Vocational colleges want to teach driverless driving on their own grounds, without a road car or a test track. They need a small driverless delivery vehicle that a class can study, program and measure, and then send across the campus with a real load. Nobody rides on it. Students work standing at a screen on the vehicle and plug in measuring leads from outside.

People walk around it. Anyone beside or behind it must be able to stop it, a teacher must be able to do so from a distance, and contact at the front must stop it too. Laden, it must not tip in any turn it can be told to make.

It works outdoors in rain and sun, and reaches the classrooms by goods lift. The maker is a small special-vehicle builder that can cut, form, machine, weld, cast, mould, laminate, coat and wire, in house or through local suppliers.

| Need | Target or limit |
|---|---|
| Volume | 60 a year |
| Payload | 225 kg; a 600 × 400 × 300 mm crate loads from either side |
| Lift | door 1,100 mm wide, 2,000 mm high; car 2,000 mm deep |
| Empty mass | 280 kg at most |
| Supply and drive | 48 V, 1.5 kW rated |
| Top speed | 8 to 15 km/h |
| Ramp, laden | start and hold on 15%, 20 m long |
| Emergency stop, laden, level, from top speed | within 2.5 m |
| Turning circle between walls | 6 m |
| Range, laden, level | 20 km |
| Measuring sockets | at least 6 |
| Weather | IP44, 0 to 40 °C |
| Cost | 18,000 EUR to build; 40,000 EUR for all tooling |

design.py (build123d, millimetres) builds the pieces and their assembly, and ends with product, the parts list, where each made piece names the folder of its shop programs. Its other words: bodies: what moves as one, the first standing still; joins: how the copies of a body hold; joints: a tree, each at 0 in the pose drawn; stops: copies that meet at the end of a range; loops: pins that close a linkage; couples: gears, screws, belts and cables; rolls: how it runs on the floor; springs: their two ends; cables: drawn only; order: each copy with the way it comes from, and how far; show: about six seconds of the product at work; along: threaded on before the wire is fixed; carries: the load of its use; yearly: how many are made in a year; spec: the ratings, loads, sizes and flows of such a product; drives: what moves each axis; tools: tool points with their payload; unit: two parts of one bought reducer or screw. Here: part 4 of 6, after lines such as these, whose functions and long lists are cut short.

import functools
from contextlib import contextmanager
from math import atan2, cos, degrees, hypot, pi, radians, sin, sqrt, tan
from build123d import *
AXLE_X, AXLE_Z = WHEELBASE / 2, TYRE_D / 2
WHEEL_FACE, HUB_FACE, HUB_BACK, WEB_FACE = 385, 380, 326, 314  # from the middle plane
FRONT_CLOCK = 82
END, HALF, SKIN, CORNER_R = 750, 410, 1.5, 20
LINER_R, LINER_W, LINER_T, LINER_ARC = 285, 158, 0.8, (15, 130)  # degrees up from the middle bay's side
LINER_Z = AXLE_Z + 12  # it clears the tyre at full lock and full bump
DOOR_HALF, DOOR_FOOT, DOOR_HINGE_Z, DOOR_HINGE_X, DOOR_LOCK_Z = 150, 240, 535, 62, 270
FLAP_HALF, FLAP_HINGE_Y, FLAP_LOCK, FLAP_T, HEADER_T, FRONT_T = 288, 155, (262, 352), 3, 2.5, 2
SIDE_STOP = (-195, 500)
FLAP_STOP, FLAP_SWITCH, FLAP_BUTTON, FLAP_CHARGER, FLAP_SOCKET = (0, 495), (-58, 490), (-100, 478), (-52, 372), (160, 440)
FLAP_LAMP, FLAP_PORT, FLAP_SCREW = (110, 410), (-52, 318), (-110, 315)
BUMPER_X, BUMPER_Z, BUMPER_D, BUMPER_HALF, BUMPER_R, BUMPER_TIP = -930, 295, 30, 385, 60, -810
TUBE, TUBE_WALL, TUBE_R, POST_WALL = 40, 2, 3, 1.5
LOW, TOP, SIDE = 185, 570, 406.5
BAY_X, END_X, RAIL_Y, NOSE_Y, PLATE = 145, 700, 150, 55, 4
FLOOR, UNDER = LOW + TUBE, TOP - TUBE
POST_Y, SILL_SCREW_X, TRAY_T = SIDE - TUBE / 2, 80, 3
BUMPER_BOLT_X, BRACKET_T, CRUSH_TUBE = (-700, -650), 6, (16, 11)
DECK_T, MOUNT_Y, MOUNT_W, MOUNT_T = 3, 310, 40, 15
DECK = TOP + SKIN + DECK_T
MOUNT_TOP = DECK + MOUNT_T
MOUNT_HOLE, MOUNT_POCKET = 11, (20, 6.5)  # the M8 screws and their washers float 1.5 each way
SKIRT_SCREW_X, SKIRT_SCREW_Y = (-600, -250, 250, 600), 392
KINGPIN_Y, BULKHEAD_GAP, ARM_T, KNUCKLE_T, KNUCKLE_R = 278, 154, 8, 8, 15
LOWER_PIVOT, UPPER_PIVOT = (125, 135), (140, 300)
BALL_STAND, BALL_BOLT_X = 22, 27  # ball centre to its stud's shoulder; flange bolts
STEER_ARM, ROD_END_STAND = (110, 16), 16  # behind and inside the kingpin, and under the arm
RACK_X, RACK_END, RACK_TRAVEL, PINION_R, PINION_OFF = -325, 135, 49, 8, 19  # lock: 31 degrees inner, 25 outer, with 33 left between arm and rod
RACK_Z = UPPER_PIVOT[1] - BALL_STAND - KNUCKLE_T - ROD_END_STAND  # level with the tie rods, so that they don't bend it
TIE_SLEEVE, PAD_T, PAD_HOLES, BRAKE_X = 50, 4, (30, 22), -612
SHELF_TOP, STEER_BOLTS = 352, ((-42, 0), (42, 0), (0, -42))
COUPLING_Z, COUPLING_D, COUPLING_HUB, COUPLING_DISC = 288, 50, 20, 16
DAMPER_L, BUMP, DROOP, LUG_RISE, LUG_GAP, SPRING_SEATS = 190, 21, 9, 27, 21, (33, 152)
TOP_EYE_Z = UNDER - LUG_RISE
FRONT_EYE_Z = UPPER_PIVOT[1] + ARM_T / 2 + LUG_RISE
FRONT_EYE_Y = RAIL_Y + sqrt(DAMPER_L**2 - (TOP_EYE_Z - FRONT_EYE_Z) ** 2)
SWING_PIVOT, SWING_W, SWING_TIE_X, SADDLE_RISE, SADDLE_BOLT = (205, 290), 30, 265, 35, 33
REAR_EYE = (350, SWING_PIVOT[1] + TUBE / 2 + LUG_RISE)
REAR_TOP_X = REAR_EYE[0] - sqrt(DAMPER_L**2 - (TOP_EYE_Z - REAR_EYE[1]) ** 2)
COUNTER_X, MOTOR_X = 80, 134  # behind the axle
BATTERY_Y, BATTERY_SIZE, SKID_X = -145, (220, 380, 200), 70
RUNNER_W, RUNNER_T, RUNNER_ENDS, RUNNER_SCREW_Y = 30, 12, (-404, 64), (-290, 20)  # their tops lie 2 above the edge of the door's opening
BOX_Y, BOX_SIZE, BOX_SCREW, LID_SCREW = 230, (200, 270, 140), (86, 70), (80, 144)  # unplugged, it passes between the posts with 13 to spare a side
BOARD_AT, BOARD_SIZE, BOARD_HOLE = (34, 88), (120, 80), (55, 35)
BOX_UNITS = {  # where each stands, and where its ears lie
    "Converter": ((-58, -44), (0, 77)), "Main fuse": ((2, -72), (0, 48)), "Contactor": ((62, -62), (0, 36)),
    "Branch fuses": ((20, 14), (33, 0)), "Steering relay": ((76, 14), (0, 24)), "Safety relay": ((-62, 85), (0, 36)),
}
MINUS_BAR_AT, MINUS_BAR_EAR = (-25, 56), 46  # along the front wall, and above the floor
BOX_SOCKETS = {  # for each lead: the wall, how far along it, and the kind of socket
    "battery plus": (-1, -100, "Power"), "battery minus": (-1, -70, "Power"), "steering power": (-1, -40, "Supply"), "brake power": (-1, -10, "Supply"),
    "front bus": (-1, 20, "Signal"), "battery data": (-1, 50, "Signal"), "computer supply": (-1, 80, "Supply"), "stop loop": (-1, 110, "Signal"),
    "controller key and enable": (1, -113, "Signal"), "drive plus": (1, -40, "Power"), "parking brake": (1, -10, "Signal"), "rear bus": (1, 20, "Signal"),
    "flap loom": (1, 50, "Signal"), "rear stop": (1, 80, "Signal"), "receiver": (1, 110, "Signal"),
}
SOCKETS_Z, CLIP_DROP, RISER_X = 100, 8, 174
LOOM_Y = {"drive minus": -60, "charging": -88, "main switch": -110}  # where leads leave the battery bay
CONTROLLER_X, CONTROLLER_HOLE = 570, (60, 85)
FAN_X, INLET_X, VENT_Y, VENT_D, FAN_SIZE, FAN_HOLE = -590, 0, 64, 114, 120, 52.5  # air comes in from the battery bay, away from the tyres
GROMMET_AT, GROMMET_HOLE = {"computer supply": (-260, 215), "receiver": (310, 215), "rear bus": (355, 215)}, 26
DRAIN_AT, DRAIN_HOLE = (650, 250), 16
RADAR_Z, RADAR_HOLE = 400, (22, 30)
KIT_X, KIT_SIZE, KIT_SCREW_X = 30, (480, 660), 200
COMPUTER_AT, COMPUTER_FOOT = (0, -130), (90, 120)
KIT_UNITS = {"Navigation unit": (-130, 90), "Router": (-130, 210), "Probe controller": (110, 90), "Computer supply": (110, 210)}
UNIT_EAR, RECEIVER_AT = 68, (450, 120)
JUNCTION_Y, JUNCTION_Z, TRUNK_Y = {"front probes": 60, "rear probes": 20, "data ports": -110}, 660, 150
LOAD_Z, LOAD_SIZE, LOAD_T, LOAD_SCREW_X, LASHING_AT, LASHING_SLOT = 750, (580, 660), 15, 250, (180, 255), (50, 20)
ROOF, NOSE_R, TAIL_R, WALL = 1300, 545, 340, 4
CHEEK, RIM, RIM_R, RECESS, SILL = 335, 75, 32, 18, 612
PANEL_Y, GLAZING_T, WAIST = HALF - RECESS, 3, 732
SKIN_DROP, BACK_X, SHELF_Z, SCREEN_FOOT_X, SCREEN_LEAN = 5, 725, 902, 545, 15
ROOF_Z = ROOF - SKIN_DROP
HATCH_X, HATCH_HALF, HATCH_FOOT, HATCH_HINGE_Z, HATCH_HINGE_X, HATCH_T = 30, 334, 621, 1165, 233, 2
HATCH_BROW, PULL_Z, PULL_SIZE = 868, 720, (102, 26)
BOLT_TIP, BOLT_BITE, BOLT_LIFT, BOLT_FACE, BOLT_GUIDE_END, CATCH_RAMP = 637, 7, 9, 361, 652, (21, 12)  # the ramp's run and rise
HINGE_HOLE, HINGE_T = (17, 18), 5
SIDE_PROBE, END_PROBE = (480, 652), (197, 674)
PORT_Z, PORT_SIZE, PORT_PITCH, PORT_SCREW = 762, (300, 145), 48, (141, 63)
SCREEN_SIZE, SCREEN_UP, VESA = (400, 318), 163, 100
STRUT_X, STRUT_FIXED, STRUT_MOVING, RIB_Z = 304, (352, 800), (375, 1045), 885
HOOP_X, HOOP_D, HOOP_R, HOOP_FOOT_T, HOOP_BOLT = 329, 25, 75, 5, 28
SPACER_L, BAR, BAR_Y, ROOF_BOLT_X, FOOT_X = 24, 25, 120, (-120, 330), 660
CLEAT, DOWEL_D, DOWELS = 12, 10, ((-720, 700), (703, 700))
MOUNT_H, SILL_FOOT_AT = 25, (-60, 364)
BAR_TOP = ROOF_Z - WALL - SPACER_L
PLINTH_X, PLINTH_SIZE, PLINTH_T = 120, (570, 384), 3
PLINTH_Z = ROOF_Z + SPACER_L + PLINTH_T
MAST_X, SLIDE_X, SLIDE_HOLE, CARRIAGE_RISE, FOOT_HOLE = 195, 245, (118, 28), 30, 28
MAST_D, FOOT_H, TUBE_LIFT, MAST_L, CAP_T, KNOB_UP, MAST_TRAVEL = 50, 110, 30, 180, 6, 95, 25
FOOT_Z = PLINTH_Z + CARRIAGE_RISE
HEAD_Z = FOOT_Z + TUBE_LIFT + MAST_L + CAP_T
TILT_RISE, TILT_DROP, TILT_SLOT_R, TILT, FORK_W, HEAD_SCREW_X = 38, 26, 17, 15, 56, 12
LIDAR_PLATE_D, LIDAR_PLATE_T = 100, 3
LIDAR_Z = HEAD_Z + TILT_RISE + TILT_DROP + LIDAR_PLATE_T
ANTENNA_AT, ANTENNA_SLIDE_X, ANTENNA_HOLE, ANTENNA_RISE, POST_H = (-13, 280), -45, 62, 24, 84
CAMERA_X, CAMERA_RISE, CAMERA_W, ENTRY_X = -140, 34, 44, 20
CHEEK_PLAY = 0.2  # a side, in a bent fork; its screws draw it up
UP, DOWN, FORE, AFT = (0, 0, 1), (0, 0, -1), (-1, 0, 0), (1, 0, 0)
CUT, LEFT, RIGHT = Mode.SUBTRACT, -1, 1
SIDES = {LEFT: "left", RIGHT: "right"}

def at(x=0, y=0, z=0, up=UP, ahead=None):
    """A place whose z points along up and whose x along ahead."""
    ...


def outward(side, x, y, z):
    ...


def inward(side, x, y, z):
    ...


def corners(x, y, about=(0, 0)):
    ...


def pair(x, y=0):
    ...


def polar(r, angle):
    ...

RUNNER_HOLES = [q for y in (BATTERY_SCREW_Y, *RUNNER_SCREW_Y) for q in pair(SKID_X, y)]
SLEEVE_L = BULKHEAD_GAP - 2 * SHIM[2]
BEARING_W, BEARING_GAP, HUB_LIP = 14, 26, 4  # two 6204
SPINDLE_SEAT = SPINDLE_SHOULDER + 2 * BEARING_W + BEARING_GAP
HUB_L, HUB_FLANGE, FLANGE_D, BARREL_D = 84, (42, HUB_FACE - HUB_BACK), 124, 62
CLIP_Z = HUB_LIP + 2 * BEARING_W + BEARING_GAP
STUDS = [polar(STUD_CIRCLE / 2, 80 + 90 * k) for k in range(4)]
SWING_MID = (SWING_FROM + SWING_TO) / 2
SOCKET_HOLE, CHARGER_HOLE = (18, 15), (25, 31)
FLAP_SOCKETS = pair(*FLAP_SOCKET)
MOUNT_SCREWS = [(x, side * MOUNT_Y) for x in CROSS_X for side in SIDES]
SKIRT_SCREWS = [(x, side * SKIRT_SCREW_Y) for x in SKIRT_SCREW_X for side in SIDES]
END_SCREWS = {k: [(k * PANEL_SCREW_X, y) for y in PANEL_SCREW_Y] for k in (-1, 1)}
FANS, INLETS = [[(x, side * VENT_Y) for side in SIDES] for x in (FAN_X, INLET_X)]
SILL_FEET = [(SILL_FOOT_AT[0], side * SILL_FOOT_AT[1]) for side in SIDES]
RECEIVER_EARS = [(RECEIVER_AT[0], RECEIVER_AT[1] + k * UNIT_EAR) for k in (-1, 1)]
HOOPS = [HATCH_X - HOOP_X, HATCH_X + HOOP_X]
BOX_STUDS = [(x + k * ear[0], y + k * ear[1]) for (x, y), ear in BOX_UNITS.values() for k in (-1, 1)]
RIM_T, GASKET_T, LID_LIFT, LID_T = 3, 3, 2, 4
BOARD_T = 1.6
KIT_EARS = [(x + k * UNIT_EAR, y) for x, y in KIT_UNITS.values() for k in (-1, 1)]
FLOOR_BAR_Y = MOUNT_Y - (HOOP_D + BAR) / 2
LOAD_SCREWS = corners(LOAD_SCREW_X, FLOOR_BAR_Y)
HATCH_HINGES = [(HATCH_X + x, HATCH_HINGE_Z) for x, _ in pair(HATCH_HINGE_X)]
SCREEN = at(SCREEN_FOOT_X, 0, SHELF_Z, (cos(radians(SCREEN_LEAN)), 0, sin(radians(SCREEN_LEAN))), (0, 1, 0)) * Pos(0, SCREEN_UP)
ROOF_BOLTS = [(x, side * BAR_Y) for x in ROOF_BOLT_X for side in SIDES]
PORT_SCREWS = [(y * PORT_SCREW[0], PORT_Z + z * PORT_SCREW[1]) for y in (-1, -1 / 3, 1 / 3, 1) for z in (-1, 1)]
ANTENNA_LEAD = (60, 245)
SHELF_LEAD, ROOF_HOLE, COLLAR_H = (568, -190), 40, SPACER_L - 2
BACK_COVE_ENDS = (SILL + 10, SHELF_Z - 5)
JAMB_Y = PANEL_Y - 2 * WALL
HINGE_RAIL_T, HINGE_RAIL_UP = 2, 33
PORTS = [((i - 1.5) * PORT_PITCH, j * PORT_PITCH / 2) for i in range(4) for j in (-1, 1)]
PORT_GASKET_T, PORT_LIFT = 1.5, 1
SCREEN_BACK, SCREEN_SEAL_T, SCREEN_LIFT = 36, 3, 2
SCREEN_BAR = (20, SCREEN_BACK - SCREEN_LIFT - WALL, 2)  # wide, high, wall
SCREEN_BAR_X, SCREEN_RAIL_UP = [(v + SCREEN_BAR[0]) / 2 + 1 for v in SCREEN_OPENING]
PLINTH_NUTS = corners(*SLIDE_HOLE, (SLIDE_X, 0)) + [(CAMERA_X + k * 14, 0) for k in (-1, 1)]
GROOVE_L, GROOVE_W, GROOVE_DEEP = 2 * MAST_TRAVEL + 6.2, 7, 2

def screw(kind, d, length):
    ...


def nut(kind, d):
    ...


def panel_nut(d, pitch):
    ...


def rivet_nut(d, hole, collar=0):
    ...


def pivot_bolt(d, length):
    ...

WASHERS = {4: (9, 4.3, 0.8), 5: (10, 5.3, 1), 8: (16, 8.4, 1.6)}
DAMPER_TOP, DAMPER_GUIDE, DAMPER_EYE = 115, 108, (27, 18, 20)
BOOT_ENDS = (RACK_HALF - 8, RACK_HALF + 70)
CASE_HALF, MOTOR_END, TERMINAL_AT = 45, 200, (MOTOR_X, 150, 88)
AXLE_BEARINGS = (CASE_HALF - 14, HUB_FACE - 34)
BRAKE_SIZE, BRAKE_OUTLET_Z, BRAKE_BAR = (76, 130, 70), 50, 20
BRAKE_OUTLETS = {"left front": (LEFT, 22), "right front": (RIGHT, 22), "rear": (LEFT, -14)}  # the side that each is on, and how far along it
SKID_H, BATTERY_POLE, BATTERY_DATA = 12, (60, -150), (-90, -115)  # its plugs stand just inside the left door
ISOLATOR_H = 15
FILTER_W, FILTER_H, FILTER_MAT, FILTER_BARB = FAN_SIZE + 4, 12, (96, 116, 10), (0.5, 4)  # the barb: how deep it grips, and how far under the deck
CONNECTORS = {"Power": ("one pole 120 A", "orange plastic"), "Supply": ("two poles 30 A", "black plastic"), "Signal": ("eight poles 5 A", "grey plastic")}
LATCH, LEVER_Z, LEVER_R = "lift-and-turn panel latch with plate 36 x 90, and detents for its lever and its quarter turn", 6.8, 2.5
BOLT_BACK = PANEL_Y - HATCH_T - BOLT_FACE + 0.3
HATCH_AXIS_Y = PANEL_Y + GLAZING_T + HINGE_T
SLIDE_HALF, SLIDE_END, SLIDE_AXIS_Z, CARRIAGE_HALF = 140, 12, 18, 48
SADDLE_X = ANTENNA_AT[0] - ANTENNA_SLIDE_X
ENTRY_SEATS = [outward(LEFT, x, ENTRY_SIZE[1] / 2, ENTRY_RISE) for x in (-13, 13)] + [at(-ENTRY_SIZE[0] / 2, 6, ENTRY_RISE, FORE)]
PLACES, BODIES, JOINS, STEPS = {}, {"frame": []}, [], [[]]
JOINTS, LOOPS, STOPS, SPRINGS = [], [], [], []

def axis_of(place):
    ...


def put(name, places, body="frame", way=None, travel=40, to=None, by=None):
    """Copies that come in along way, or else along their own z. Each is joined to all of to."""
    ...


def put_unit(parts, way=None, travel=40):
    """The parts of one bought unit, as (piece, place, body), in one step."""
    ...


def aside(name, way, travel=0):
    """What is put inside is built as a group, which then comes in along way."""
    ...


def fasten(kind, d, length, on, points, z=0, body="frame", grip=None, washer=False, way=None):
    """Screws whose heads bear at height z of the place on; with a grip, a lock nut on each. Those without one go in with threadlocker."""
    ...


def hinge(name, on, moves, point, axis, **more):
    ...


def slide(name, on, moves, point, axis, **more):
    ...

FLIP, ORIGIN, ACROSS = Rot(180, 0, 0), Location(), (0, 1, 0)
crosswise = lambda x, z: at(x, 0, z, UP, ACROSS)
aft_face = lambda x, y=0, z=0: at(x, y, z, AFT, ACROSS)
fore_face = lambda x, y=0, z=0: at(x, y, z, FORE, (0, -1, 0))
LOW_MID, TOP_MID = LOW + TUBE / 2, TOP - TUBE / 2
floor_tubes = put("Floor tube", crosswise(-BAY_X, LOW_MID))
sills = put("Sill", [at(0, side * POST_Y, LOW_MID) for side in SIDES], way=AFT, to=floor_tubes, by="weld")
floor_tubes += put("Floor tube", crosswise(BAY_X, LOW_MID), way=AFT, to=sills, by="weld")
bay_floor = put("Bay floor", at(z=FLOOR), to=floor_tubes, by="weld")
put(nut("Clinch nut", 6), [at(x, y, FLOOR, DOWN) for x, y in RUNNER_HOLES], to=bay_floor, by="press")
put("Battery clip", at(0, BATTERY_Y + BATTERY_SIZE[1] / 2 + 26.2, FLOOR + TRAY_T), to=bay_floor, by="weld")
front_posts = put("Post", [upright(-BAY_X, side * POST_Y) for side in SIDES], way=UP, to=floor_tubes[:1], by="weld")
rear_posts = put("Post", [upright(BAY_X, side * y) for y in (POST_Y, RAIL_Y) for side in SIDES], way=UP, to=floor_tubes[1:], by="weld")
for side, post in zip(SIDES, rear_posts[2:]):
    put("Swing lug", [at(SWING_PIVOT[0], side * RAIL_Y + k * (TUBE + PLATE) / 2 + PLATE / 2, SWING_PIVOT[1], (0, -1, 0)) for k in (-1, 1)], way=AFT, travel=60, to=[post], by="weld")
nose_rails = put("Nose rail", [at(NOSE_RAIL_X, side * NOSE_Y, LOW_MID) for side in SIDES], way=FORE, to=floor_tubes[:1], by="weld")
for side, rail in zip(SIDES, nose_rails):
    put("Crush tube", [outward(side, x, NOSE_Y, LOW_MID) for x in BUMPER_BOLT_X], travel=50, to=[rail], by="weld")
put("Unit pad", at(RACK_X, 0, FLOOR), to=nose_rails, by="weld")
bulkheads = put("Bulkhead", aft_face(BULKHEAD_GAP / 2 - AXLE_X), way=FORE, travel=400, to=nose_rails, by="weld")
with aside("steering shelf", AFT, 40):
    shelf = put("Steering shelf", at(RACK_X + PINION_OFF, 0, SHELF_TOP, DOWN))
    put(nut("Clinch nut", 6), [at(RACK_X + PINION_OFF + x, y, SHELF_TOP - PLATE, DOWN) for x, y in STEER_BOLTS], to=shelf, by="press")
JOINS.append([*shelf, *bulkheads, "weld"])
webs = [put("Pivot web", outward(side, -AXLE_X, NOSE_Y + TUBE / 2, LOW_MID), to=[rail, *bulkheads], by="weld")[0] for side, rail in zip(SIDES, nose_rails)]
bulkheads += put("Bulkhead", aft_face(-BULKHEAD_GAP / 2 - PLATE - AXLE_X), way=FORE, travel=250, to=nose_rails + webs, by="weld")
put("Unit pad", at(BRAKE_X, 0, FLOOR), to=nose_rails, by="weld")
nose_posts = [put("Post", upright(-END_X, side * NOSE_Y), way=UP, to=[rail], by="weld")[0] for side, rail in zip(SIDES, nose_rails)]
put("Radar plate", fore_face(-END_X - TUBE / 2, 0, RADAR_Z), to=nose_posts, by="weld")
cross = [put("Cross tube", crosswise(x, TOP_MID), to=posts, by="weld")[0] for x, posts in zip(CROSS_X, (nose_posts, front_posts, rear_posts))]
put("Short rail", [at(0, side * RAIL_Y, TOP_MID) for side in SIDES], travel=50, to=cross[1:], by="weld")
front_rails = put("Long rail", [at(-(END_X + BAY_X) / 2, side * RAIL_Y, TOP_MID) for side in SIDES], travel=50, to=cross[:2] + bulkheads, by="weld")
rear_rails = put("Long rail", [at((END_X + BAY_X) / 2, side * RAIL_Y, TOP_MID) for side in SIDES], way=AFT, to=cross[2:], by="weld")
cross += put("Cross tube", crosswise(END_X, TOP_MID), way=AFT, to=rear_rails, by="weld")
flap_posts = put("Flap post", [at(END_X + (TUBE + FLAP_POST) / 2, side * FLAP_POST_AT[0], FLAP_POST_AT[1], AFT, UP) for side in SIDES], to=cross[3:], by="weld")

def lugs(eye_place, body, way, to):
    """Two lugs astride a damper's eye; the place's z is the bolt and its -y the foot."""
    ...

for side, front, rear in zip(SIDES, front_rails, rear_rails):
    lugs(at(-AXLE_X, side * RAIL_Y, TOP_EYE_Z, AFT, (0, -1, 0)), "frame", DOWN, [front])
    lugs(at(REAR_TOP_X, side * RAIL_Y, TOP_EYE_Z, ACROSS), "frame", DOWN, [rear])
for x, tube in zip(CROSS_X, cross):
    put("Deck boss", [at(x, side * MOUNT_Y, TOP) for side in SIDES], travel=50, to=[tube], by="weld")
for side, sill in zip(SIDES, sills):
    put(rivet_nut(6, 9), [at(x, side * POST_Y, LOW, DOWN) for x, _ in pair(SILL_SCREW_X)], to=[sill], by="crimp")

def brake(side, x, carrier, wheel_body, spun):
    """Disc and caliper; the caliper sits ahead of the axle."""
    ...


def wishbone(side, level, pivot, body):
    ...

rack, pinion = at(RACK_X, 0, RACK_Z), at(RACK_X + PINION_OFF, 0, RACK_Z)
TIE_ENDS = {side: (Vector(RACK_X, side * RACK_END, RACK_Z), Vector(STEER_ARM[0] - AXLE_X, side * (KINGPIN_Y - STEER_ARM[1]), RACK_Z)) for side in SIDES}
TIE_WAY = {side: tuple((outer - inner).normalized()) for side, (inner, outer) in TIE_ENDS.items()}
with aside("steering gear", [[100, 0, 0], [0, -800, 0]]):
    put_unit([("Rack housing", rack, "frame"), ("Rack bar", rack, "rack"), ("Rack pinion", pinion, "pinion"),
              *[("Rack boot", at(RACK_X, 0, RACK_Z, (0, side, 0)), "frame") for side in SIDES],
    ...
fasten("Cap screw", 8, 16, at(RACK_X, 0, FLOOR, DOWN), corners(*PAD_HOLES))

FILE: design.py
FRONT_SPUN = {LEFT: Rot(0, 0, FRONT_CLOCK), RIGHT: ORIGIN}
for side, hand in SIDES.items():
    out, knuckle_body, wheel_body = (0, side, 0), f"{hand} knuckle", f"{hand} front wheel"
    with aside(f"{hand} front corner", [[0, 0, 28], [0, side * 350, 0]]):
        put(f"{hand.title()} knuckle", inward(side, -AXLE_X, WEB_FACE, AXLE_Z), knuckle_body)
        balls = {level: at(-AXLE_X, side * KINGPIN_Y, z, up) for level, z, up in (("Lower", LOWER_PIVOT[1], UP), ("Upper", UPPER_PIVOT[1], DOWN))}
        for level, ball in balls.items():
            put_unit([("Ball joint housing", ball, f"{hand} {level.lower()} arm"), ("Ball joint stud", ball, knuckle_body)], axis_of(ball * FLIP))
            put(nut("Lock nut", 12), ball * Pos(0, 0, BALL_STAND + KNUCKLE_T), knuckle_body, travel=20)
        web = outward(side, -AXLE_X, WEB_FACE, AXLE_Z)
        put("Spindle", web, knuckle_body)
        put("Washer M16", web * FLIP * Pos(0, 0, KNUCKLE_T), knuckle_body)
        put(nut("Lock nut", 16), web * FLIP * Pos(0, 0, KNUCKLE_T + 3), knuckle_body)
        for (level, ball), pivot in zip(balls.items(), (LOWER_PIVOT, UPPER_PIVOT)):
            body = f"{hand} {level.lower()} arm"
            with aside(body, axis_of(ball * FLIP), 40):
                wishbone(side, level, pivot, body)
            fasten("Cap screw", 8, 16, ball * FLIP, pair(BALL_BOLT_X), ARM_T / 2, body)
        seat = outward(side, -AXLE_X, HUB_BACK, AXLE_Z) * FRONT_SPUN[side]
        with aside(f"{hand} hub", out, 110):
            hub = put("Front hub", seat, wheel_body)
            put("Wheel stud", [seat * Pos(x, y, HUB_FLANGE[0]) for x, y in STUDS], wheel_body, (0, -side, 0), 50, hub, "press")
            for z in (HUB_LIP, CLIP_Z - BEARING_W):
                outer, _ = put_unit([("Bearing outer ring", seat * Pos(0, 0, z), wheel_body), ("Bearing inner ring", seat * Pos(0, 0, z), knuckle_body)], travel=90)
                JOINS.append([outer, hub[0], "press"])
                if z == HUB_LIP:
                    put("Outer spacer", seat * Pos(0, 0, z + BEARING_W), wheel_body, travel=80)
                    put("Inner spacer", seat * Pos(0, 0, z + BEARING_W), knuckle_body, travel=80)
            put("Circlip", seat * Pos(0, 0, CLIP_Z), wheel_body, to=hub, by="snap")
        put("Washer M16", web * Pos(0, 0, SPINDLE_SEAT), knuckle_body)
        put(nut("Lock nut", 16), web * Pos(0, 0, SPINDLE_SEAT + 3), knuckle_body)
        brake(side, -AXLE_X, knuckle_body, wheel_body, FRONT_SPUN[side])
    for y, z in (LOWER_PIVOT, UPPER_PIVOT):
        put("Pivot shim", [aft_face(-AXLE_X, side * y, z) * turn * Pos(0, 0, SLEEVE_L / 2) for turn in (ORIGIN, FLIP)], way=UP if z > AXLE_Z else DOWN)
        put(pivot_bolt(12, 180), fore_face(-AXLE_X - BULKHEAD_GAP / 2 - PLATE, side * y, z), travel=200)
        put(nut("Lock nut", 12), aft_face(-AXLE_X + BULKHEAD_GAP / 2 + PLATE, side * y, z), way=[[25, 0, 0], [0, side * 55, 0], [0, 0, 300 if z > AXLE_Z else -100]])
    hinge(f"{hand} upper arm", "frame", f"{hand} upper arm", (-AXLE_X, side * UPPER_PIVOT[0], UPPER_PIVOT[1]), (side, 0, 0))
    hinge(f"{hand} lower arm", "frame", f"{hand} lower arm", (-AXLE_X, side * LOWER_PIVOT[0], LOWER_PIVOT[1]), (side, 0, 0))
    JOINTS.append({"name": f"{hand} steering pivot", "type": "ball", "on": f"{hand} upper arm", "moves": knuckle_body, "at": list(balls["Upper"].position), "axis": list(UP)})
    LOOPS.append({"between": [f"{hand} lower arm", knuckle_body], "type": "ball", "at": list(balls["Lower"].position), "axis": list(UP)})
    hinge(wheel_body, knuckle_body, wheel_body, (-AXLE_X, side * (HUB_BACK + CLIP_Z / 2), AXLE_Z), (0, -1, 0))

# Steering servo
hubs = [at(RACK_X + PINION_OFF, 0, COUPLING_Z), at(RACK_X + PINION_OFF, 0, COUPLING_Z + 2 * COUPLING_HUB + COUPLING_DISC, DOWN)]
put_unit([*[("Steering coupling", place, "pinion") for place in hubs], ("Coupling disc", hubs[0] * Pos(0, 0, COUPLING_HUB + COUPLING_DISC / 2), "pinion")], travel=80)
servo = at(RACK_X + PINION_OFF, 0, SHELF_TOP)
put_unit([("Steering motor", servo, "frame"), ("Steering shaft", servo, "pinion"), ("Steering sensor", servo, "frame")])
fasten("Cap screw", 6, 16, servo, STEER_BOLTS, 8)
put(screw("Set screw", 6, 16), [place * aft_face(COUPLING_D / 2, 0, COUPLING_HUB / 2) for place in hubs], "pinion", travel=20)
slide("steering rack", "frame", "rack", (RACK_X, 0, RACK_Z), ACROSS, range=[-RACK_TRAVEL, RACK_TRAVEL])
hinge("steering pinion", "frame", "pinion", pinion.position, UP)

for side, hand in SIDES.items():
    (inner, outer), body = TIE_ENDS[side], f"{hand} tie rod"
    put(nut("Lock nut", 12), at(*outer) * Pos(0, 0, ROD_END_STAND + KNUCKLE_T), f"{hand} knuckle", travel=20)
    JOINTS.append({"name": body, "type": "ball", "on": "rack", "moves": body, "at": list(inner), "axis": list(TIE_WAY[side])})
    LOOPS.append({"between": [body, f"{hand} knuckle"], "type": "ball", "at": list(outer), "axis": list(UP)})
    SPRINGS.append({"copy": f"Rack boot-{1 if side == LEFT else 2}", "from": ["frame", [RACK_X, side * BOOT_ENDS[0], RACK_Z]], "to": ["rack", [RACK_X, side * BOOT_ENDS[1], RACK_Z]]})

# Rear axle on its swing arm
axle, motor = at(AXLE_X, 0, AXLE_Z), at(AXLE_X + MOTOR_X, 0, AXLE_Z)
with aside("rear axle", AFT, 600):
    tie = put("Swing tie", crosswise(SWING_TIE_X, SWING_PIVOT[1]), "swing arm")
    sleeves = []
    for side in SIDES:
        arm = put("Trailing arm", at(SWING_MID, side * RAIL_Y, SWING_PIVOT[1]), "swing arm", (0, side, 0), to=tie, by="weld")
        put("Crush tube", [at(AXLE_X + x, side * RAIL_Y, SWING_PIVOT[1]) for x, _ in pair(SADDLE_BOLT)], "swing arm", travel=50, to=arm, by="weld")  # welds dressed flush
        centre = outward(side, SWING_PIVOT[0], RAIL_Y, SWING_PIVOT[1])
        sleeves.append((centre, put("Swing sleeve", centre, "swing arm", FORE, to=arm, by="weld")))
        lugs(at(REAR_EYE[0], side * RAIL_Y, REAR_EYE[1], (0, -1, 0)), "swing arm", UP, arm)
    for centre, sleeve in sleeves:
        JOINS.append([put_unit([("Swing bush shell", centre, "swing arm"), ("Swing bush", centre, "swing arm"), ("Swing bush core", centre, "frame")], travel=50)[0], *sleeve, "press"])
    put_unit([("Axle housing", axle, "swing arm"), ("Motor stator", motor, "swing arm"), ("Motor terminals", motor * Pos(0, TERMINAL_AT[1]), "swing arm"), ("Parking brake", outward(RIGHT, AXLE_X + MOTOR_X, MOTOR_END, AXLE_Z), "swing arm"),
              ("Motor rotor", motor, "rotor"), ("Countershaft", axle * Pos(COUNTER_X), "countershaft"), ("Differential", axle, "differential"),
              *[("Axle bearing", outward(side, AXLE_X, y, AXLE_Z), "swing arm") for side in SIDES for y in AXLE_BEARINGS],
              *[("Half shaft", outward(side, AXLE_X, 0, AXLE_Z), f"{hand} rear wheel") for side, hand in SIDES.items()]], DOWN, 140)
    fasten("Cap screw", 10, 55, axle, corners(SADDLE_BOLT, RAIL_Y), SADDLE_RISE + TUBE, "swing arm")
    for side, hand in SIDES.items():
        brake(side, AXLE_X, "swing arm", f"{hand} rear wheel", ORIGIN)
hinge("swing arm", "frame", "swing arm", (SWING_PIVOT[0], -RAIL_Y, SWING_PIVOT[1]), (0, -1, 0))
for name, x in (("differential", 0), ("countershaft", COUNTER_X), ("rotor", MOTOR_X)):
    hinge(name, "swing arm", name, (AXLE_X + x, 0, AXLE_Z), (0, -1, 0))
for side, hand in SIDES.items():
    put(pivot_bolt(12, 65), outward(side, SWING_PIVOT[0], RAIL_Y + TUBE / 2 + PLATE, SWING_PIVOT[1]), travel=75)
    put(nut("Lock nut", 12), inward(side, SWING_PIVOT[0], RAIL_Y - TUBE / 2 - PLATE, SWING_PIVOT[1]), travel=25)
    hinge(f"{hand} rear wheel", "swing arm", f"{hand} rear wheel", (AXLE_X, side * AXLE_BEARINGS[1], AXLE_Z), (0, -1, 0))


def damper(name, carrier, low, high, pin, way):
    along = tuple((Vector(high) - Vector(low)).normalized())
    place = at(*low, along, pin)
    eyes = [(at(*low, pin), name, carrier), (at(*high, pin), f"{name} rod", "frame")]
    tube, rod, spring, *_ = put_unit([("Damper body", place, name), ("Damper rod", place, f"{name} rod"), ("Damper spring", place * Pos(0, 0, SPRING_SEATS[0]), name),
                                      *[part for centre, own, other in eyes for part in (("Damper bush", centre, own), ("Damper sleeve", centre, other))]], way)
    for centre, _, body in eyes:  # the bolt clamps the sleeve, and only its plain shank bears
        put(pivot_bolt(8, 50), centre * Pos(0, 0, LUG_GAP / 2 + PLATE), body, travel=55)
        put(nut("Lock nut", 8), centre * FLIP * Pos(0, 0, LUG_GAP / 2 + PLATE), body, travel=25)
    hinge(f"{name} eye", carrier, name, low, pin)
    slide(name, name, f"{name} rod", (place * Pos(0, 0, DAMPER_GUIDE)).position, along, range=[-BUMP, DROOP])
    LOOPS.append({"between": [f"{name} rod", "frame"], "at": list(high), "axis": list(pin)})
    STOPS.extend({"joint": name, "at": end, "between": [rod, tube]} for end in (-BUMP, DROOP))
    seats = [list((place * Pos(0, 0, z)).position) for z in SPRING_SEATS]
    SPRINGS.append({"copy": spring, "from": [name, seats[0]], "to": [f"{name} rod", seats[1]]})


for side, hand in SIDES.items():
    damper(f"{hand} front damper", f"{hand} upper arm", (-AXLE_X, side * FRONT_EYE_Y, FRONT_EYE_Z), (-AXLE_X, side * RAIL_Y, TOP_EYE_Z), FORE, [[0, side * 60, 12], [0, 0, 300]])
    damper(f"{hand} rear damper", "swing arm", (REAR_EYE[0], side * RAIL_Y, REAR_EYE[1]), (REAR_TOP_X, side * RAIL_Y, TOP_EYE_Z), (0, side, 0), [[40, 0, 11], [0, side * 60, 0], [0, 0, 300]])

# Brake unit, radar, electrical box and battery
put("Brake unit", at(BRAKE_X, 0, FLOOR + PAD_T), travel=360)
fasten("Cap screw", 8, 16, at(BRAKE_X, 0, FLOOR, DOWN), corners(*PAD_HOLES))
LIMITERS = {name: outward(side, BRAKE_X + x, BRAKE_SIZE[1] / 2, FLOOR + PAD_T + BRAKE_OUTLET_Z) for name, (side, x) in BRAKE_OUTLETS.items()}
put("Brake limiter", list(LIMITERS.values()), travel=20)
radar = fore_face(-END_X - TUBE / 2 - TRAY_T, 0, RADAR_Z)
put("Radar", radar)
fasten("Cap screw", 5, 10, radar * FLIP, corners(*RADAR_HOLE), TRAY_T)
box = at(0, BOX_Y, FLOOR + TRAY_T)
SOCKET_SEATS = {lead: box * at(wall * BOX_SIZE[0] / 2, y, SOCKETS_Z, (wall, 0, 0)) for lead, (wall, y, _) in BOX_SOCKETS.items()}
sockets_of = lambda kind, wall: [SOCKET_SEATS[lead] for lead, (on, _, its) in BOX_SOCKETS.items() if (on, its) == (wall, kind)]
minus_bar = box * aft_face(SKIN - BOX_SIZE[0] / 2, *MINUS_BAR_AT)
rim = box * Pos(0, 0, BOX_SIZE[2] + RIM_T)
# The box is wired and tested on the bench. Its wires end in sockets in its walls, so it goes in through the right door with no lead on it
with aside("electrical box", [[0, 0, 25], [0, 400, 0]]):
    case = put("Electrical box", box)
    put("Clinch stud", [box * Pos(x, y) for x, y in BOX_STUDS], way=DOWN, to=case, by="press")
    put("Clinch stud", [box * Pos(x, y, SKIN) * FLIP for x, y in corners(*BOX_SCREW)], way=UP, to=case, by="press")
    put("Clinch stud", [minus_bar * Pos(x, 0, -SKIN) for x, _ in pair(MINUS_BAR_EAR)], way=FORE, to=case, by="press")
    put("Board standoff", [box * Pos(x, y) for x, y in corners(*BOARD_HOLE, BOARD_AT)], way=DOWN, to=case, by="press")
    ends = put("Box end", [box * outward(side, 0, BOX_SIZE[1] / 2 - SKIN, 0) for side in SIDES], to=case, by="weld")
    top = put("Box rim", rim * Pos(0, 0, -RIM_T), to=case + ends, by="weld")
    put(rivet_nut(6, 9, LID_LIFT), [rim * Pos(x, y) for x, y in corners(*LID_SCREW)], to=top, by="crimp")  # their heads stop the gasket's squeeze at a third
    for name, (spot, _) in BOX_UNITS.items():
        put(name, box * Pos(*spot, SKIN), way={"Converter": [[0, 0, 14], [14, 12, 0], [0, 0, 146]], "Safety relay": [[0, 0, 60], [10, -12, 0], [0, 0, 100]]}.get(name, UP), travel=150)
    put(nut("Lock nut", 5), [box * Pos(x, y, SKIN + 3) for x, y in BOX_STUDS], travel=150)
    put("Minus bar", minus_bar, way=[[15, 0, 0], [0, 0, 110]])
    put(nut("Lock nut", 5), [minus_bar * Pos(x, 0, 3) for x, _ in pair(MINUS_BAR_EAR)], way=[[15, 0, 0], [0, 0, 110]])
    put("Control board", box * Pos(*BOARD_AT, 8), way=[[0, 0, 70], [-10, -10, 0], [0, 0, 80]])
    fasten("Cap screw", 3, 6, box, corners(*BOARD_HOLE, BOARD_AT), 8 + BOARD_T)
    for kind in CONNECTORS:
        put(f"{kind} socket", sockets_of(kind, -1) + sockets_of(kind, 1), travel=20)
    for wall in (-1, 1):
        put(panel_nut(16, 1.5), [seat * Pos(0, 0, -SKIN) * FLIP for kind in CONNECTORS for seat in sockets_of(kind, wall)], way=[[-16 * wall, 0, 0], [0, 0, 80]])
    lid = rim * Pos(0, 0, LID_LIFT)
    with aside("box lid", UP, 30):
        put("Lid gasket", lid * FLIP, to=put("Box lid", lid), by="glue")
    fasten("Button screw", 6, 16, lid, corners(*LID_SCREW), LID_T)
put(nut("Lock nut", 5), [box * Pos(x, y, -TRAY_T) * FLIP for x, y in corners(*BOX_SCREW)])
for kind in CONNECTORS:
    for wall in (-1, 1):
        if seats := sockets_of(kind, wall):  # a hand reaches them over the lid
            put(f"{kind} plug", seats, way=[[10 * wall, 0, 0], [0, 0, 80], [-130 * wall, 0, 0], [0, 350, 0]])
runners = at(z=FLOOR + TRAY_T + RUNNER_T)
put("Battery runner", [at(x, 0, FLOOR + TRAY_T) for x, _ in pair(SKID_X)], way=(0, -1, 0), travel=500)
fasten("Countersunk screw", 6, 20, runners, RUNNER_HOLES[2:])
put("Battery", runners * Pos(0, BATTERY_Y), way=(0, -1, 0), travel=500)
fasten("Cap screw", 6, 35, runners, RUNNER_HOLES[:2], SKID_H)

put("Cable clip", [at(BAY_X, y, UNDER, DOWN) for y in LOOM_Y.values()], way=[[0, 0, -20], [-80, 0, 0], [0, 0, 100]], to=cross[2:3], by="glue")
put("Cable clip", [at(x, RAIL_Y, UNDER, DOWN, ACROSS) for x in (RISER_X, RISER_X + 25, RISER_X + 50)], travel=20, to=rear_rails[1:], by="glue")
for side, rail in zip(SIDES, front_rails):
    put("Cable clip", at(SIDE_STOP[0], side * RAIL_Y, UNDER, DOWN, ACROSS), travel=20, to=[rail], by="glue")

# Bumper
with aside("bumper", FORE, 150):
    bar = put("Bumper bar", at(BUMPER_X, 0, BUMPER_Z))
    put("Bumper bracket", [at(BUMPER_X, side * (NOSE_Y + (TUBE + BRACKET_T) / 2) + BRACKET_T / 2, BUMPER_Z, (0, -1, 0)) for side in SIDES], way=AFT, to=bar, by="weld")
    put("Bumper plug", [aft_face(BUMPER_TIP, side * BUMPER_HALF, BUMPER_Z) for side in SIDES], travel=20, to=bar, by="press")
    put("Bumper edge", at(BUMPER_X, 0, BUMPER_Z), way=FORE, to=bar, by="glue")
for side in SIDES:
    fasten("Hex bolt", 10, 60, outward(side, 0, NOSE_Y + TUBE / 2 + BRACKET_T, LOW_MID), [(-side * x, 0) for x in BUMPER_BOLT_X])
    put(nut("Lock nut", 10), [inward(side, x, NOSE_Y - TUBE / 2, LOW_MID) for x in BUMPER_BOLT_X], way=[[0, -side * 20, 0], [-350, 0, 0]])


def hang(kind, body, seats, fixed_grip, moving_grip):
    """Two butt hinges on the outside, each with four countersunk screws and nuts."""
    names = [put_unit([(f"{kind} fixed leaf", seat, "frame"), (f"{kind} moving leaf", seat, body)]) for seat in seats]
    for seat in seats:
        for row, owner, grip in ((1, "frame", fixed_grip + HINGE_T), (-1, body, moving_grip + HINGE_T)):
            fasten("Countersunk screw", 5, 16 if grip < 9 else 20 if grip < 13 else 25, seat, pair(HINGE_HOLE[0], row * HINGE_HOLE[1]), HINGE_T, owner, grip)
    return names[0]


def latch(name, seat, door, cam="Door cam", sheet=SKIN, way=None):
    plate_copy, plug, lever = put_unit([("Latch plate", seat, door), ("Latch plug", seat, name), ("Latch lever", seat, f"{name} lever")])
    put(panel_nut(19, 1), seat * Pos(0, 0, -sheet) * FLIP, door)
    put(cam, seat, name, axis_of(seat * FLIP), 15)
    fasten("Button screw", 4, 6, seat * FLIP, [(0, 0)], 10, name, way=way)
    hinge(name, door, name, seat.position, axis_of(seat), range=[0, 90], holds_by=[plate_copy, plug])
    hinge(f"{name} lever", name, f"{name} lever", (seat * Pos(0, 0, LEVER_Z)).position, axis_of(seat * aft_face(0)), range=[0, 90], holds_by=[plug, lever])
    STOPS.append({"joint": f"{name} lever", "at": 90, "between": [lever, plug]})


def panel_switch(parts, seat, body="frame", d=22, pitch=1.5, sheet=SKIN):
    put_unit([(name, seat, body) for name in parts], travel=50)
    put(panel_nut(d, pitch), seat * Pos(0, 0, -sheet) * FLIP, body, travel=45)


def from_below(points, t, way=((0, 0, -420),)):
    """The end panels come off with the shell in place."""
    fasten("Button screw", 6, 10, at(z=TOP + SKIN - t, up=DOWN), [(x, -y) for x, y in points], way=[list(move) for move in way])


# Skirts with their doors, and the end panels
for side, hand, front, rear in zip(SIDES, SIDES.values(), front_posts, rear_posts):
    door = f"{hand} battery door"
    for x, post in ((10 - DOOR_HALF, front), (DOOR_HALF - 10, rear)):
        put("Door buffer", inward(side, x, SIDE, DOOR_LOCK_Z), way=(0, side, 0), to=[post], by="glue")
    with aside(f"{hand} skirt", (0, side, 0), 200):
        sheet = put(f"{hand.title()} skirt", inward(side, 0, HALF, 0))
        across, up = polar(1, LINER_ARC[0])
        for k in (-1, 1):  # stitch welded
            start = at(k * AXLE_X, side * (HALF - SKIN - LINER_W / 2), LINER_Z, (k * across, 0, -up), (k * up, 0, across)) * Pos(0, 0, -LINER_R - LINER_T)
            put("Arch liner", start, way=(0, -side, 0), to=sheet, by="weld")
        put(nut("Clinch nut", 6), [at(x, side * SKIRT_SCREW_Y, TOP, DOWN) for x in SKIRT_SCREW_X], travel=10, to=sheet, by="press")
        panel_switch(("Stop body", "Stop head"), outward(side, SIDE_STOP[0], HALF, SIDE_STOP[1]))
        put("Battery door", outward(side, 0, HALF - SKIN, 0), door)
        leaves = hang("Door", door, [outward(side, x, HALF, DOOR_HINGE_Z) for x, _ in pair(DOOR_HINGE_X)], SKIN, SKIN)
        latch(f"{hand} door latch", outward(side, 0, HALF, DOOR_LOCK_Z), door)
    fasten("Button screw", 6, 12, at(0, side * POST_Y, LOW - SKIN, DOWN), pair(SILL_SCREW_X))
    hinge(door, "frame", door, (DOOR_HINGE_X, side * (HALF + HINGE_T), DOOR_HINGE_Z), (side, 0, 0), range=[0, 180], after={f"{hand} door latch": 90}, holds_by=leaves)

DECK_Z = TOP + SKIN
with aside("deck", UP, 320):
    deck = put("Deck", at(z=DECK_Z))
    put(nut("Clinch nut", 6), [at(x, y, DECK) for x, y in END_SCREWS[-1] + END_SCREWS[1]], to=deck, by="press")
    put(nut("Clinch nut", 4), [at(x, y, DECK_Z, DOWN) for x, y in RECEIVER_EARS], to=deck, by="press")
    put("Motor controller", at(CONTROLLER_X, 0, DECK_Z), way=DOWN)
    fasten("Button screw", 6, 12, at(CONTROLLER_X, 0, DECK), corners(*CONTROLLER_HOLE))
    for spot in FANS + INLETS:
        vent = at(*spot, DECK_Z, DOWN)
        filter_frame = put("Air filter", vent)
        if spot in FANS:
            put("Fan", at(*spot, DECK))
        fasten("Cap screw", 4, 35 if spot in FANS else 10, at(*spot, DECK), corners(FAN_HOLE, FAN_HOLE), 25 * (spot in FANS))
        put("Filter mat", vent * Pos(0, 0, FILTER_H - FILTER_MAT[2]), travel=20)
        put("Filter cover", vent, travel=20, to=filter_frame, by="snap")
    put("Deck drain", [at(x, y, DECK) for x, y in corners(*DRAIN_AT)], to=deck, by="snap")
    put("Deck grommet", [at(x, y, DECK) for x, y in GROMMET_AT.values()], to=deck, by="snap")
    put("Remote receiver", at(*RECEIVER_AT, DECK))
    fasten("Button screw", 4, 10, at(z=DECK), RECEIVER_EARS, 3)
    trunk_clips = [(x, TRUNK_Y) for x in (-600, -400)] + [(x, JUNCTION_Y[name]) for name in ("rear probes", "data ports") for x in (420, 580)] + [(FAN_X + 120, VENT_Y)]
    put("Cable clip", [at(x, y, DECK) for x, y in trunk_clips], travel=20, to=deck, by="glue")
put("Mounting rail", [at(0, side * MOUNT_Y, DECK) for side in SIDES])
put("Washer M8", [at(x, y, MOUNT_TOP - MOUNT_POCKET[1]) for x, y in MOUNT_SCREWS], travel=20)
fasten("Button screw", 8, 25, at(z=MOUNT_TOP - MOUNT_POCKET[1]), MOUNT_SCREWS, WASHERS[8][2])
fasten("Button screw", 6, 10, at(z=DECK), SKIRT_SCREWS)
put("Front panel", aft_face(-END), way=FORE, travel=60)
from_below(END_SCREWS[-1], FRONT_T)
for side, post in zip(SIDES, flap_posts):
    put("Door buffer", fore_face(END - FLAP_T - 2, side * (FLAP_HALF - 2), FLAP_LOCK[1]), way=AFT, to=[post], by="glue")
with aside("rear panel", AFT, 60):
    put("Rear header", fore_face(END))
    put("Service flap", aft_face(END - FLAP_T), "service flap")
    flap_hinge = hang("Flap", "service flap", [aft_face(END, y, DOOR_HINGE_Z) for y, _ in pair(FLAP_HINGE_Y)], HEADER_T, FLAP_T)
    panel_switch(("Stop body", "Stop head"), aft_face(END, *FLAP_STOP), "service flap", sheet=FLAP_T)
    panel_switch(("Main switch", "Main switch head"), aft_face(END, *FLAP_SWITCH), "service flap", sheet=FLAP_T)
    for name, spot in (("Reset button", FLAP_BUTTON), ("Status lamp", FLAP_LAMP), ("Data port", FLAP_PORT)):
        panel_switch((name,), aft_face(END, *spot), "service flap", 12, 1, FLAP_T)
    fasten("Button screw", 5, 12, aft_face(END), [FLAP_SCREW], 0, "service flap", FLAP_T)  # earth point for the leads' screens
    for name, spot, holes in (("Charging socket", FLAP_CHARGER, CHARGER_HOLE), *[("Service socket", spot, SOCKET_HOLE) for spot in FLAP_SOCKETS]):
        put(name, aft_face(END, *spot), "service flap")
        fasten("Button screw", 4, 12, aft_face(END, *spot), corners(*holes), 3, "service flap", 3 + FLAP_T)
from_below(END_SCREWS[1], HEADER_T, ((0, 0, -55), (-70, 0, 0), (0, 0, -365)))
for side, hand in SIDES.items():
    latch(f"{hand} flap latch", aft_face(END, side * FLAP_LOCK[0], FLAP_LOCK[1]) * Rot(0, 0, 90 * side), "service flap", "Flap cam", FLAP_T, [[-25, 0, 0], [0, 0, -200]])
hinge("service flap", "frame", "service flap", (END + HINGE_T, FLAP_HINGE_Y, DOOR_HINGE_Z), (0, -1, 0), range=[0, 90], after={"left flap latch": 90, "right flap latch": 90}, holds_by=flap_hinge)
STOPS.append({"joint": "service flap", "at": 90, "between": flap_hinge})

# Equipment tray and upper frame
kit = at(KIT_X, 0, MOUNT_TOP)
with aside("equipment", UP, 60):
    tray = put("Equipment tray", kit)
    put(nut("Clinch nut", 4), [kit * Pos(x, y) * FLIP for x, y in KIT_EARS], travel=10, to=tray, by="press")
    for name, (x, y) in KIT_UNITS.items():
        put(name, kit * Pos(x, y, 2))
    fasten("Button screw", 4, 8, kit, KIT_EARS, 5)
    feet = corners(*COMPUTER_FOOT, COMPUTER_AT)
    put("Isolator", [kit * Pos(x, y, 2) for x, y in feet])
    put(nut("Lock nut", 5), [kit * Pos(x, y) * FLIP for x, y in feet])
    put("Computer", kit * Pos(*COMPUTER_AT, 2 + ISOLATOR_H))
    fasten("Cap screw", 5, 10, kit, feet, 5 + ISOLATOR_H)
fasten("Cap screw", 6, 12, kit, corners(KIT_SCREW_X, MOUNT_Y), 2)
with aside("upper frame", UP, 150):
    bars = put("Roof bar", at(HATCH_X, -BAR_Y, BAR_TOP - BAR / 2))
    hoops = put("Hoop", [at(x, 0, MOUNT_TOP + HOOP_FOOT_T) for x in HOOPS], way=DOWN, to=bars, by="weld")
    bars += put("Roof bar", at(HATCH_X, BAR_Y, BAR_TOP - BAR / 2), to=hoops, by="weld")
    for x, hoop in zip(HOOPS, hoops):
        put("Hoop foot", [at(x, side * MOUNT_Y, MOUNT_TOP) for side in SIDES], way=DOWN, to=[hoop], by="weld")
    floor_bars = [put("Floor bar", at(HATCH_X, side * FLOOR_BAR_Y, LOAD_Z - BAR / 2), way=(0, -side, 0), to=hoops, by="weld") for side in SIDES]
    for side, bar in zip(SIDES, bars):
        put("Roof spacer", [at(x, side * BAR_Y, BAR_TOP) for x in ROOF_BOLT_X], to=[bar], by="weld")
    for side, bar in zip(SIDES, floor_bars):
        put(rivet_nut(6, 9), [at(HATCH_X + x, side * FLOOR_BAR_Y, LOAD_Z) for x, _ in pair(LOAD_SCREW_X)], to=bar, by="crimp")
fasten("Cap screw", 8, 16, at(z=MOUNT_TOP), [(x + k * HOOP_BOLT, side * MOUNT_Y) for x in HOOPS for k in (-1, 1) for side in SIDES], HOOP_FOOT_T)
put("Load floor", at(HATCH_X, 0, LOAD_Z), way=[[0, 0, 30], [0, -750, 0]])
fasten("Countersunk screw", 6, 25, at(HATCH_X, 0, LOAD_Z + LOAD_T), LOAD_SCREWS)


def from_left(side, inner, t):
    """A flat piece that is drawn as seen from the left, with its inner face this far from the middle."""
    return at(0, -inner if side == LEFT else inner + t, 0, (0, -1, 0))


def probe(seat, wall):
    JOINS.append([put_unit([("Probe sleeve", seat, "frame"), ("Probe", seat, "frame")])[0], wall, "press"])


def hatch(side, hand, jamb):
    """A top-hung hatch. Two gas struts hold it open and end its swing; a slam latch holds it shut against its seal, and the vehicle doesn't start unless the catch reports its bolt."""
    out, back, body, inside = (0, side, 0), (0, -side, 0), f"{hand} hatch", PANEL_Y - HATCH_T
    put("Strut bracket", [at(HATCH_X + k * (STRUT_X + 8), side * JAMB_Y, STRUT_FIXED[1], back, (0, 0, -k * side)) for k in (-1, 1)], to=jamb, by="glue")
    put("Hinge rail", at(HATCH_X, side * JAMB_Y, HATCH_HINGE_Z + HINGE_RAIL_UP, back, (-side, 0, 0)), to=jamb, by="glue")
    put("Cable clip", [inward(side, x, JAMB_Y, SILL_LEAD_Z) for x in (-200, -310)], travel=20, to=jamb, by="glue")
    with aside(f"{hand} sill foot", back, 40):
        bracket = put("Sill foot", at(SILL_FOOT_AT[0], side * JAMB_Y, DECK, UP, (-side, 0, 0)))
        put(nut("Clinch nut", 6), at(SILL_FOOT_AT[0], side * SILL_FOOT_AT[1], DECK + 3), to=bracket, by="press")
    JOINS.append([*bracket, *jamb, "glue"])
    with aside(body, out, 60):
        leaf = put("Hatch", outward(side, HATCH_X, inside, 0), body)
        put("Hatch rib", [at(HATCH_X + k * (STRUT_X - 8), side * inside, RIB_Z, back, (0, 0, k * side)) for k in (-1, 1)], body, to=leaf, by="glue")
        put("Hatch rail", inward(side, HATCH_X, inside, HATCH_FOOT + 30), body, to=leaf, by="glue")
        put("Hatch glazing", outward(side, HATCH_X, PANEL_Y, 0), body, to=leaf, by="glue")
        grip = outward(side, HATCH_X, inside, PULL_Z)
        pull, bolt = put_unit([("Hatch pull", grip, body), ("Hatch bolt", grip, f"{body} latch")], back)
        JOINS.append([pull, *leaf, "glue"])
    put("Hatch catch", inward(side, HATCH_X, JAMB_Y, 0), way=DOWN, to=jamb, by="glue")
    for owner, turn in (("frame", ORIGIN), (body, Rot(0, 0, 180))):
        put("Hinge packer", [outward(side, x, PANEL_Y, z) * turn for x, z in HATCH_HINGES], owner)
    hang("Hatch", body, [outward(side, x, PANEL_Y + GLAZING_T, z) for x, z in HATCH_HINGES], GLAZING_T + 2 * WALL + HINGE_RAIL_T, GLAZING_T + HATCH_T)
    for k, end in ((-1, "front"), (1, "rear")):
        name, x = f"{hand} {end} strut", HATCH_X + k * STRUT_X
        low, high = (x, side * STRUT_FIXED[0], STRUT_FIXED[1]), (x, side * STRUT_MOVING[0], STRUT_MOVING[1])
        along = tuple((Vector(high) - Vector(low)).normalized())
        hung = at(*high, tuple(-Vector(along)))  # rod downward, so that its oil keeps the seal wet and damps the end of the stroke
        tube, rod = put_unit([("Strut tube", hung, name), ("Strut rod", hung, f"{name} rod")], back, 90)
        for point, way, owner in ((low, -k, "frame"), (high, k, body)):
            seat = at(*point, (way, 0, 0))
            put("Shoulder screw", seat * Pos(0, 0, 8), owner, travel=30)
            put(nut("Lock nut", 6), seat * FLIP * Pos(0, 0, 11), owner, travel=12)
        hinge(f"{name} eye", "frame", f"{name} rod", low, AFT)
        slide(name, f"{name} rod", name, (hung * Pos(0, 0, 200)).position, along)
        LOOPS.append({"between": [name, body], "at": list(high), "axis": list(AFT)})
    hinge(body, "frame", body, (HATCH_X + HATCH_HINGE_X, side * HATCH_AXIS_Y, HATCH_HINGE_Z), (side, 0, 0), range=[0, 90], after={f"{body} latch": BOLT_LIFT}, holds_by=[tube, rod])
    slide(f"{body} latch", body, f"{body} latch", (grip * Pos(0, -10, -BOLT_BACK - 4)).position, UP, range=[0, BOLT_LIFT], holds_by="hand")
    STOPS.append({"joint": body, "at": 90, "between": [rod, tube]})
    STOPS.extend({"joint": f"{body} latch", "at": end, "between": [bolt, pull]} for end in (0, BOLT_LIFT))


MONITOR_SEAT = SCREEN * Pos(0, 0, SCREEN_LIFT)
SILL_LEAD_Z, CHEEK_CLIP_X, CHEEK_LEAD_Z = SILL + 10.5, {-1: -650, 1: 600}, 690
JUNCTIONS = {name: aft_face(SKIN_DROP - END + WALL, y, JUNCTION_Z) if "front" in name else fore_face(BACK_X - WALL, y, JUNCTION_Z) for name, y in JUNCTION_Y.items()}

# The shell is bonded and fitted out on the bench, then lowered over the hoops onto its seal
put("Body seal", at(z=DECK), travel=760, to=deck, by="glue")

with aside("shell", UP, 760):
    skin = put("Centre skin", ORIGIN)
    for side, hand in SIDES.items():
        out, back = (0, side, 0), (0, -side, 0)
        with aside(f"{hand} cheek", out, 70):
            cheek = put("Cheek", from_left(side, CHEEK, WALL))
            put("Cleat dowel", [outward(side, x, CHEEK + WALL / 2, z) for x, z in DOWELS], to=cheek, by="glue")
            skin_cleat = put("Skin cleat", from_left(side, CHEEK - CLEAT, CLEAT), way=back, to=cheek, by="glue")
            side_cleat = put("Side cleat", from_left(side, CHEEK + WALL, CLEAT), way=out, to=cheek, by="glue")
            put("Shell foot", [at(x, side * CHEEK, MOUNT_TOP + MOUNT_H, UP, (-side, 0, 0)) for x, _ in pair(FOOT_X)], way=back, to=cheek, by="glue")
            put("Shell mount", [at(x, side * MOUNT_Y, MOUNT_TOP) for x, _ in pair(FOOT_X)], way=DOWN)
            put(nut("Lock nut", 8), [at(x, side * MOUNT_Y, MOUNT_TOP + MOUNT_H + 3) for x, _ in pair(FOOT_X)], travel=20)
            put("Cable clip", [inward(side, x, CHEEK, CHEEK_LEAD_Z) for x in CHEEK_CLIP_X.values()], travel=20, to=cheek, by="glue")
        JOINS += [[*cheek, *skin, "glue"], [*skin_cleat, *skin, "glue"]]
        wall_up = (-sin(radians(SCREEN_LEAN)), 0, cos(radians(SCREEN_LEAN)))
        put(f"{hand.title()} screen cove", at(SCREEN_FOOT_X, side * CHEEK, SHELF_Z, wall_up, (0, -1, 0)), way=AFT, travel=300, to=skin + cheek, by="glue")
        put("Back cove", at(BACK_X, side * CHEEK, sum(BACK_COVE_ENDS) / 2, (0, 0, side), back), way=AFT, to=skin + cheek, by="glue")
        with aside(f"{hand} side", out, 90):
            shell = put(f"{hand.title()} side shell", outward(side, 0, CHEEK + WALL, 0))
            frame = put("Hatch frame", outward(side, HATCH_X, JAMB_Y, 0), way=back, travel=70, to=shell, by="glue")
            put("Hatch seal", outward(side, HATCH_X, PANEL_Y - WALL, 0), to=frame, by="glue")
            put("Side glazing", from_left(side, PANEL_Y, GLAZING_T), way=out, to=shell, by="glue")  # both panes lie on foam tape that is not drawn
            for x, z in pair(*SIDE_PROBE):
                probe(outward(side, x, PANEL_Y, z), shell[0])
            hatch(side, hand, frame)
        JOINS += [[*shell, *cheek, "glue"], [*shell, *side_cleat, "glue"]]
    for y, z in pair(*END_PROBE):
        probe(aft_face(BACK_X, y, z), skin[0])
        probe(fore_face(SKIN_DROP - END, y, z), skin[0])
    put("Junction box", list(JUNCTIONS.values()), to=skin, by="glue")
    ports = aft_face(BACK_X + PORT_LIFT, 0, PORT_Z)
    with aside("connector panel", AFT, 40):
        put("Panel gasket", ports * FLIP, to=put("Connector panel", ports), by="glue")
        put("Data port", [ports * Pos(y, z, 2) for y, z in PORTS])
        put(panel_nut(12, 1), [ports * Pos(y, z) * FLIP for y, z in PORTS])
    fasten("Button screw", 4, 16, aft_face(BACK_X + PORT_LIFT), PORT_SCREWS, 2, grip=2 + PORT_LIFT + WALL, washer=True)
    put("Screen seal", SCREEN, to=skin, by="glue")
    glass, gasket, case = put_unit([(name, MONITOR_SEAT, "frame") for name in ("Screen glass", "Screen gasket", "Screen case")], travel=60)
    JOINS += [[glass, gasket, "glue"], [gasket, case, "glue"]]
    behind, monitor_back = SCREEN * FLIP * Pos(0, 0, WALL), MONITOR_SEAT * FLIP * Pos(0, 0, SCREEN_BACK)
    with aside("screen frame", axis_of(behind), 50):
        screen_bars = put("Screen bar", behind * at(-SCREEN_BAR_X, 0, SCREEN_BAR[1] / 2, UP, ACROSS))
        screen_rails = put("Screen rail", [behind * Pos(0, k * SCREEN_RAIL_UP, SCREEN_BAR[1] / 2) for k in (-1, 1)], to=screen_bars, by="weld")
        screen_bars += put("Screen bar", behind * at(SCREEN_BAR_X, 0, SCREEN_BAR[1] / 2, UP, ACROSS), to=screen_rails, by="weld")  # welds dressed flush
    JOINS += [[member, *skin, "glue"] for member in screen_bars + screen_rails]
    put("Screen strap", monitor_back, travel=50)
    fasten("Cap screw", 4, 8, monitor_back, corners(VESA / 2, VESA / 2), 2, way=[[50 * v for v in axis_of(behind)], [0, 0, -600]])
    for side in SIDES:
        rail = at(ANTENNA_SLIDE_X, side * ANTENNA_AT[1], ROOF_Z)
        put_unit([("Antenna rail", rail, "frame"), ("Antenna lock", rail * at(SADDLE_X, -25, 15, (0, -1, 0)), "frame")])
        fasten("Button screw", 5, 20, rail, pair(ANTENNA_HOLE), 8, grip=8 + WALL, washer=True)  # rail and screws are bedded in sealant
        put("Roof grommet", at(ANTENNA_LEAD[0], side * ANTENNA_LEAD[1], ROOF_Z), to=skin, by="snap")
    put("Roof grommet", at(*SHELF_LEAD, SHELF_Z), to=skin, by="snap")
    put("Roof collar", at(ENTRY_X, 0, ROOF_Z + COLLAR_H / 2), to=skin, by="glue")
under_deck = at(z=DECK_Z, up=DOWN)
put("Large washer M8", [under_deck * Pos(x, y) for x, y in corners(FOOT_X, MOUNT_Y)], travel=20)
fasten("Cap screw", 8, 30, under_deck, corners(FOOT_X, MOUNT_Y), 2)
for side, spot in zip(SIDES, SILL_FEET):
    fasten("Cap screw", 6, 12, under_deck, [(spot[0], -spot[1])], way=[[0, 0, -65], [0, -side * 164, 0], [-170, 0, 0], [0, 0, -450]])

# Roof plinth and sensors
put("Spacer grommet", [at(x, y, ROOF_Z) for x, y in ROOF_BOLTS], to=skin, by="snap")
with aside("plinth", UP, 40):
    plinth = put("Roof plinth", at(PLINTH_X, 0, PLINTH_Z, DOWN))
    put(nut("Clinch nut", 5), [at(x, y, PLINTH_Z - PLINTH_T, DOWN) for x, y in PLINTH_NUTS], to=plinth, by="press")
fasten("Button screw", 8, 16, at(z=PLINTH_Z), ROOF_BOLTS)
entry = at(ENTRY_X, 0, PLINTH_Z)
JOINS.append([put_unit([("Cable entry", entry, "frame"), *[("Entry seal", entry * seat, "frame") for seat in ENTRY_SEATS]])[0], *plinth, "glue"])
put("Camera bracket", at(CAMERA_X, 0, PLINTH_Z))
fasten("Button screw", 5, 8, at(CAMERA_X, 0, PLINTH_Z), pair(14), 2)
camera = at(CAMERA_X, 0, PLINTH_Z + CAMERA_RISE)
put_unit([("Camera", camera, "frame"), ("Camera lens", camera, "frame")])
put(screw("Cap screw", 4, 8), [outward(side, CAMERA_X, CAMERA_W / 2 + 2 + CHEEK_PLAY, PLINTH_Z + CAMERA_RISE) for side in SIDES], travel=15)
for side in SIDES:
    put("Antenna post", at(ANTENNA_AT[0], side * ANTENNA_AT[1], ROOF_Z + ANTENNA_RISE))
    put("Antenna", at(ANTENNA_AT[0], side * ANTENNA_AT[1], ROOF_Z + ANTENNA_RISE + POST_H))
stage, carriage = at(SLIDE_X, 0, PLINTH_Z), at(MAST_X, 0, PLINTH_Z)
put_unit([("Slide base", stage, "frame"), ("Slide screw", stage * Pos(0, 0, SLIDE_AXIS_Z), "slide screw"), ("Slide carriage", carriage, "mast foot"), ("Slide lock", carriage * at(0, -38, 18, (0, -1, 0)), "mast foot")])
fasten("Button screw", 5, 12, stage, corners(*SLIDE_HOLE), 6)
foot = at(MAST_X, 0, FOOT_Z)
put("Mast foot", foot, "mast foot")
fasten("Button screw", 5, 16, foot, corners(FOOT_HOLE, FOOT_HOLE), 8, "mast foot")
head, cradle, lidar = at(MAST_X, 0, HEAD_Z), at(MAST_X, 0, LIDAR_Z - LIDAR_PLATE_T, DOWN), at(MAST_X, 0, LIDAR_Z)
tilt_seats = [outward(side, MAST_X, FORK_W / 2, HEAD_Z + TILT_RISE) for side in SIDES]
TILT_SCREWS = [(0, 0), (0, -TILT_SLOT_R)]
with aside("mast", UP, 100):
    tube = put("Mast tube", foot * Pos(0, 0, TUBE_LIFT), "mast")
    put("Mast cap", head * Pos(0, 0, -CAP_T), "mast", to=tube, by="glue")
    with aside("head fork", UP, 20):
        fork_copy = put("Head fork", head, "mast")
        put(nut("Clinch nut", 5), [seat * Pos(x, y, -3) * FLIP for seat in tilt_seats for x, y in TILT_SCREWS], "mast", travel=10, to=fork_copy, by="press")
    fasten("Cap screw", 5, 12, head, pair(HEAD_SCREW_X), 3, "mast")
    with aside("lidar", UP, 50):
        put("Lidar cradle", cradle, "lidar head")
        put("Lidar plate", cradle * FLIP, "lidar head")
        put_unit([*[(name, lidar, "lidar head") for name in ("Lidar base", "Lidar window", "Lidar cap")], ("Lidar rotor", lidar, "lidar rotor")])
        fasten("Button screw", 5, 12, cradle, pair(HEAD_SCREW_X), 3, "lidar head")
    tilt_screws = [fasten("Cap screw", 5, 10, seat, TILT_SCREWS, 3 + CHEEK_PLAY, "mast") for seat in tilt_seats]
put("Mast knob", outward(LEFT, MAST_X, MAST_D / 2 - GROOVE_DEEP, FOOT_Z + KNOB_UP), "mast foot")
reach = SLIDE_HALF - SLIDE_END - CARRIAGE_HALF
hinge("slide screw", "frame", "slide screw", (SLIDE_X + SLIDE_HALF - SLIDE_END / 2, 0, PLINTH_Z + SLIDE_AXIS_Z), AFT)
slide("mast slide", "frame", "mast foot", (MAST_X, 0, PLINTH_Z + SLIDE_AXIS_Z), AFT, range=[SLIDE_X - reach - MAST_X, SLIDE_X + reach - MAST_X])
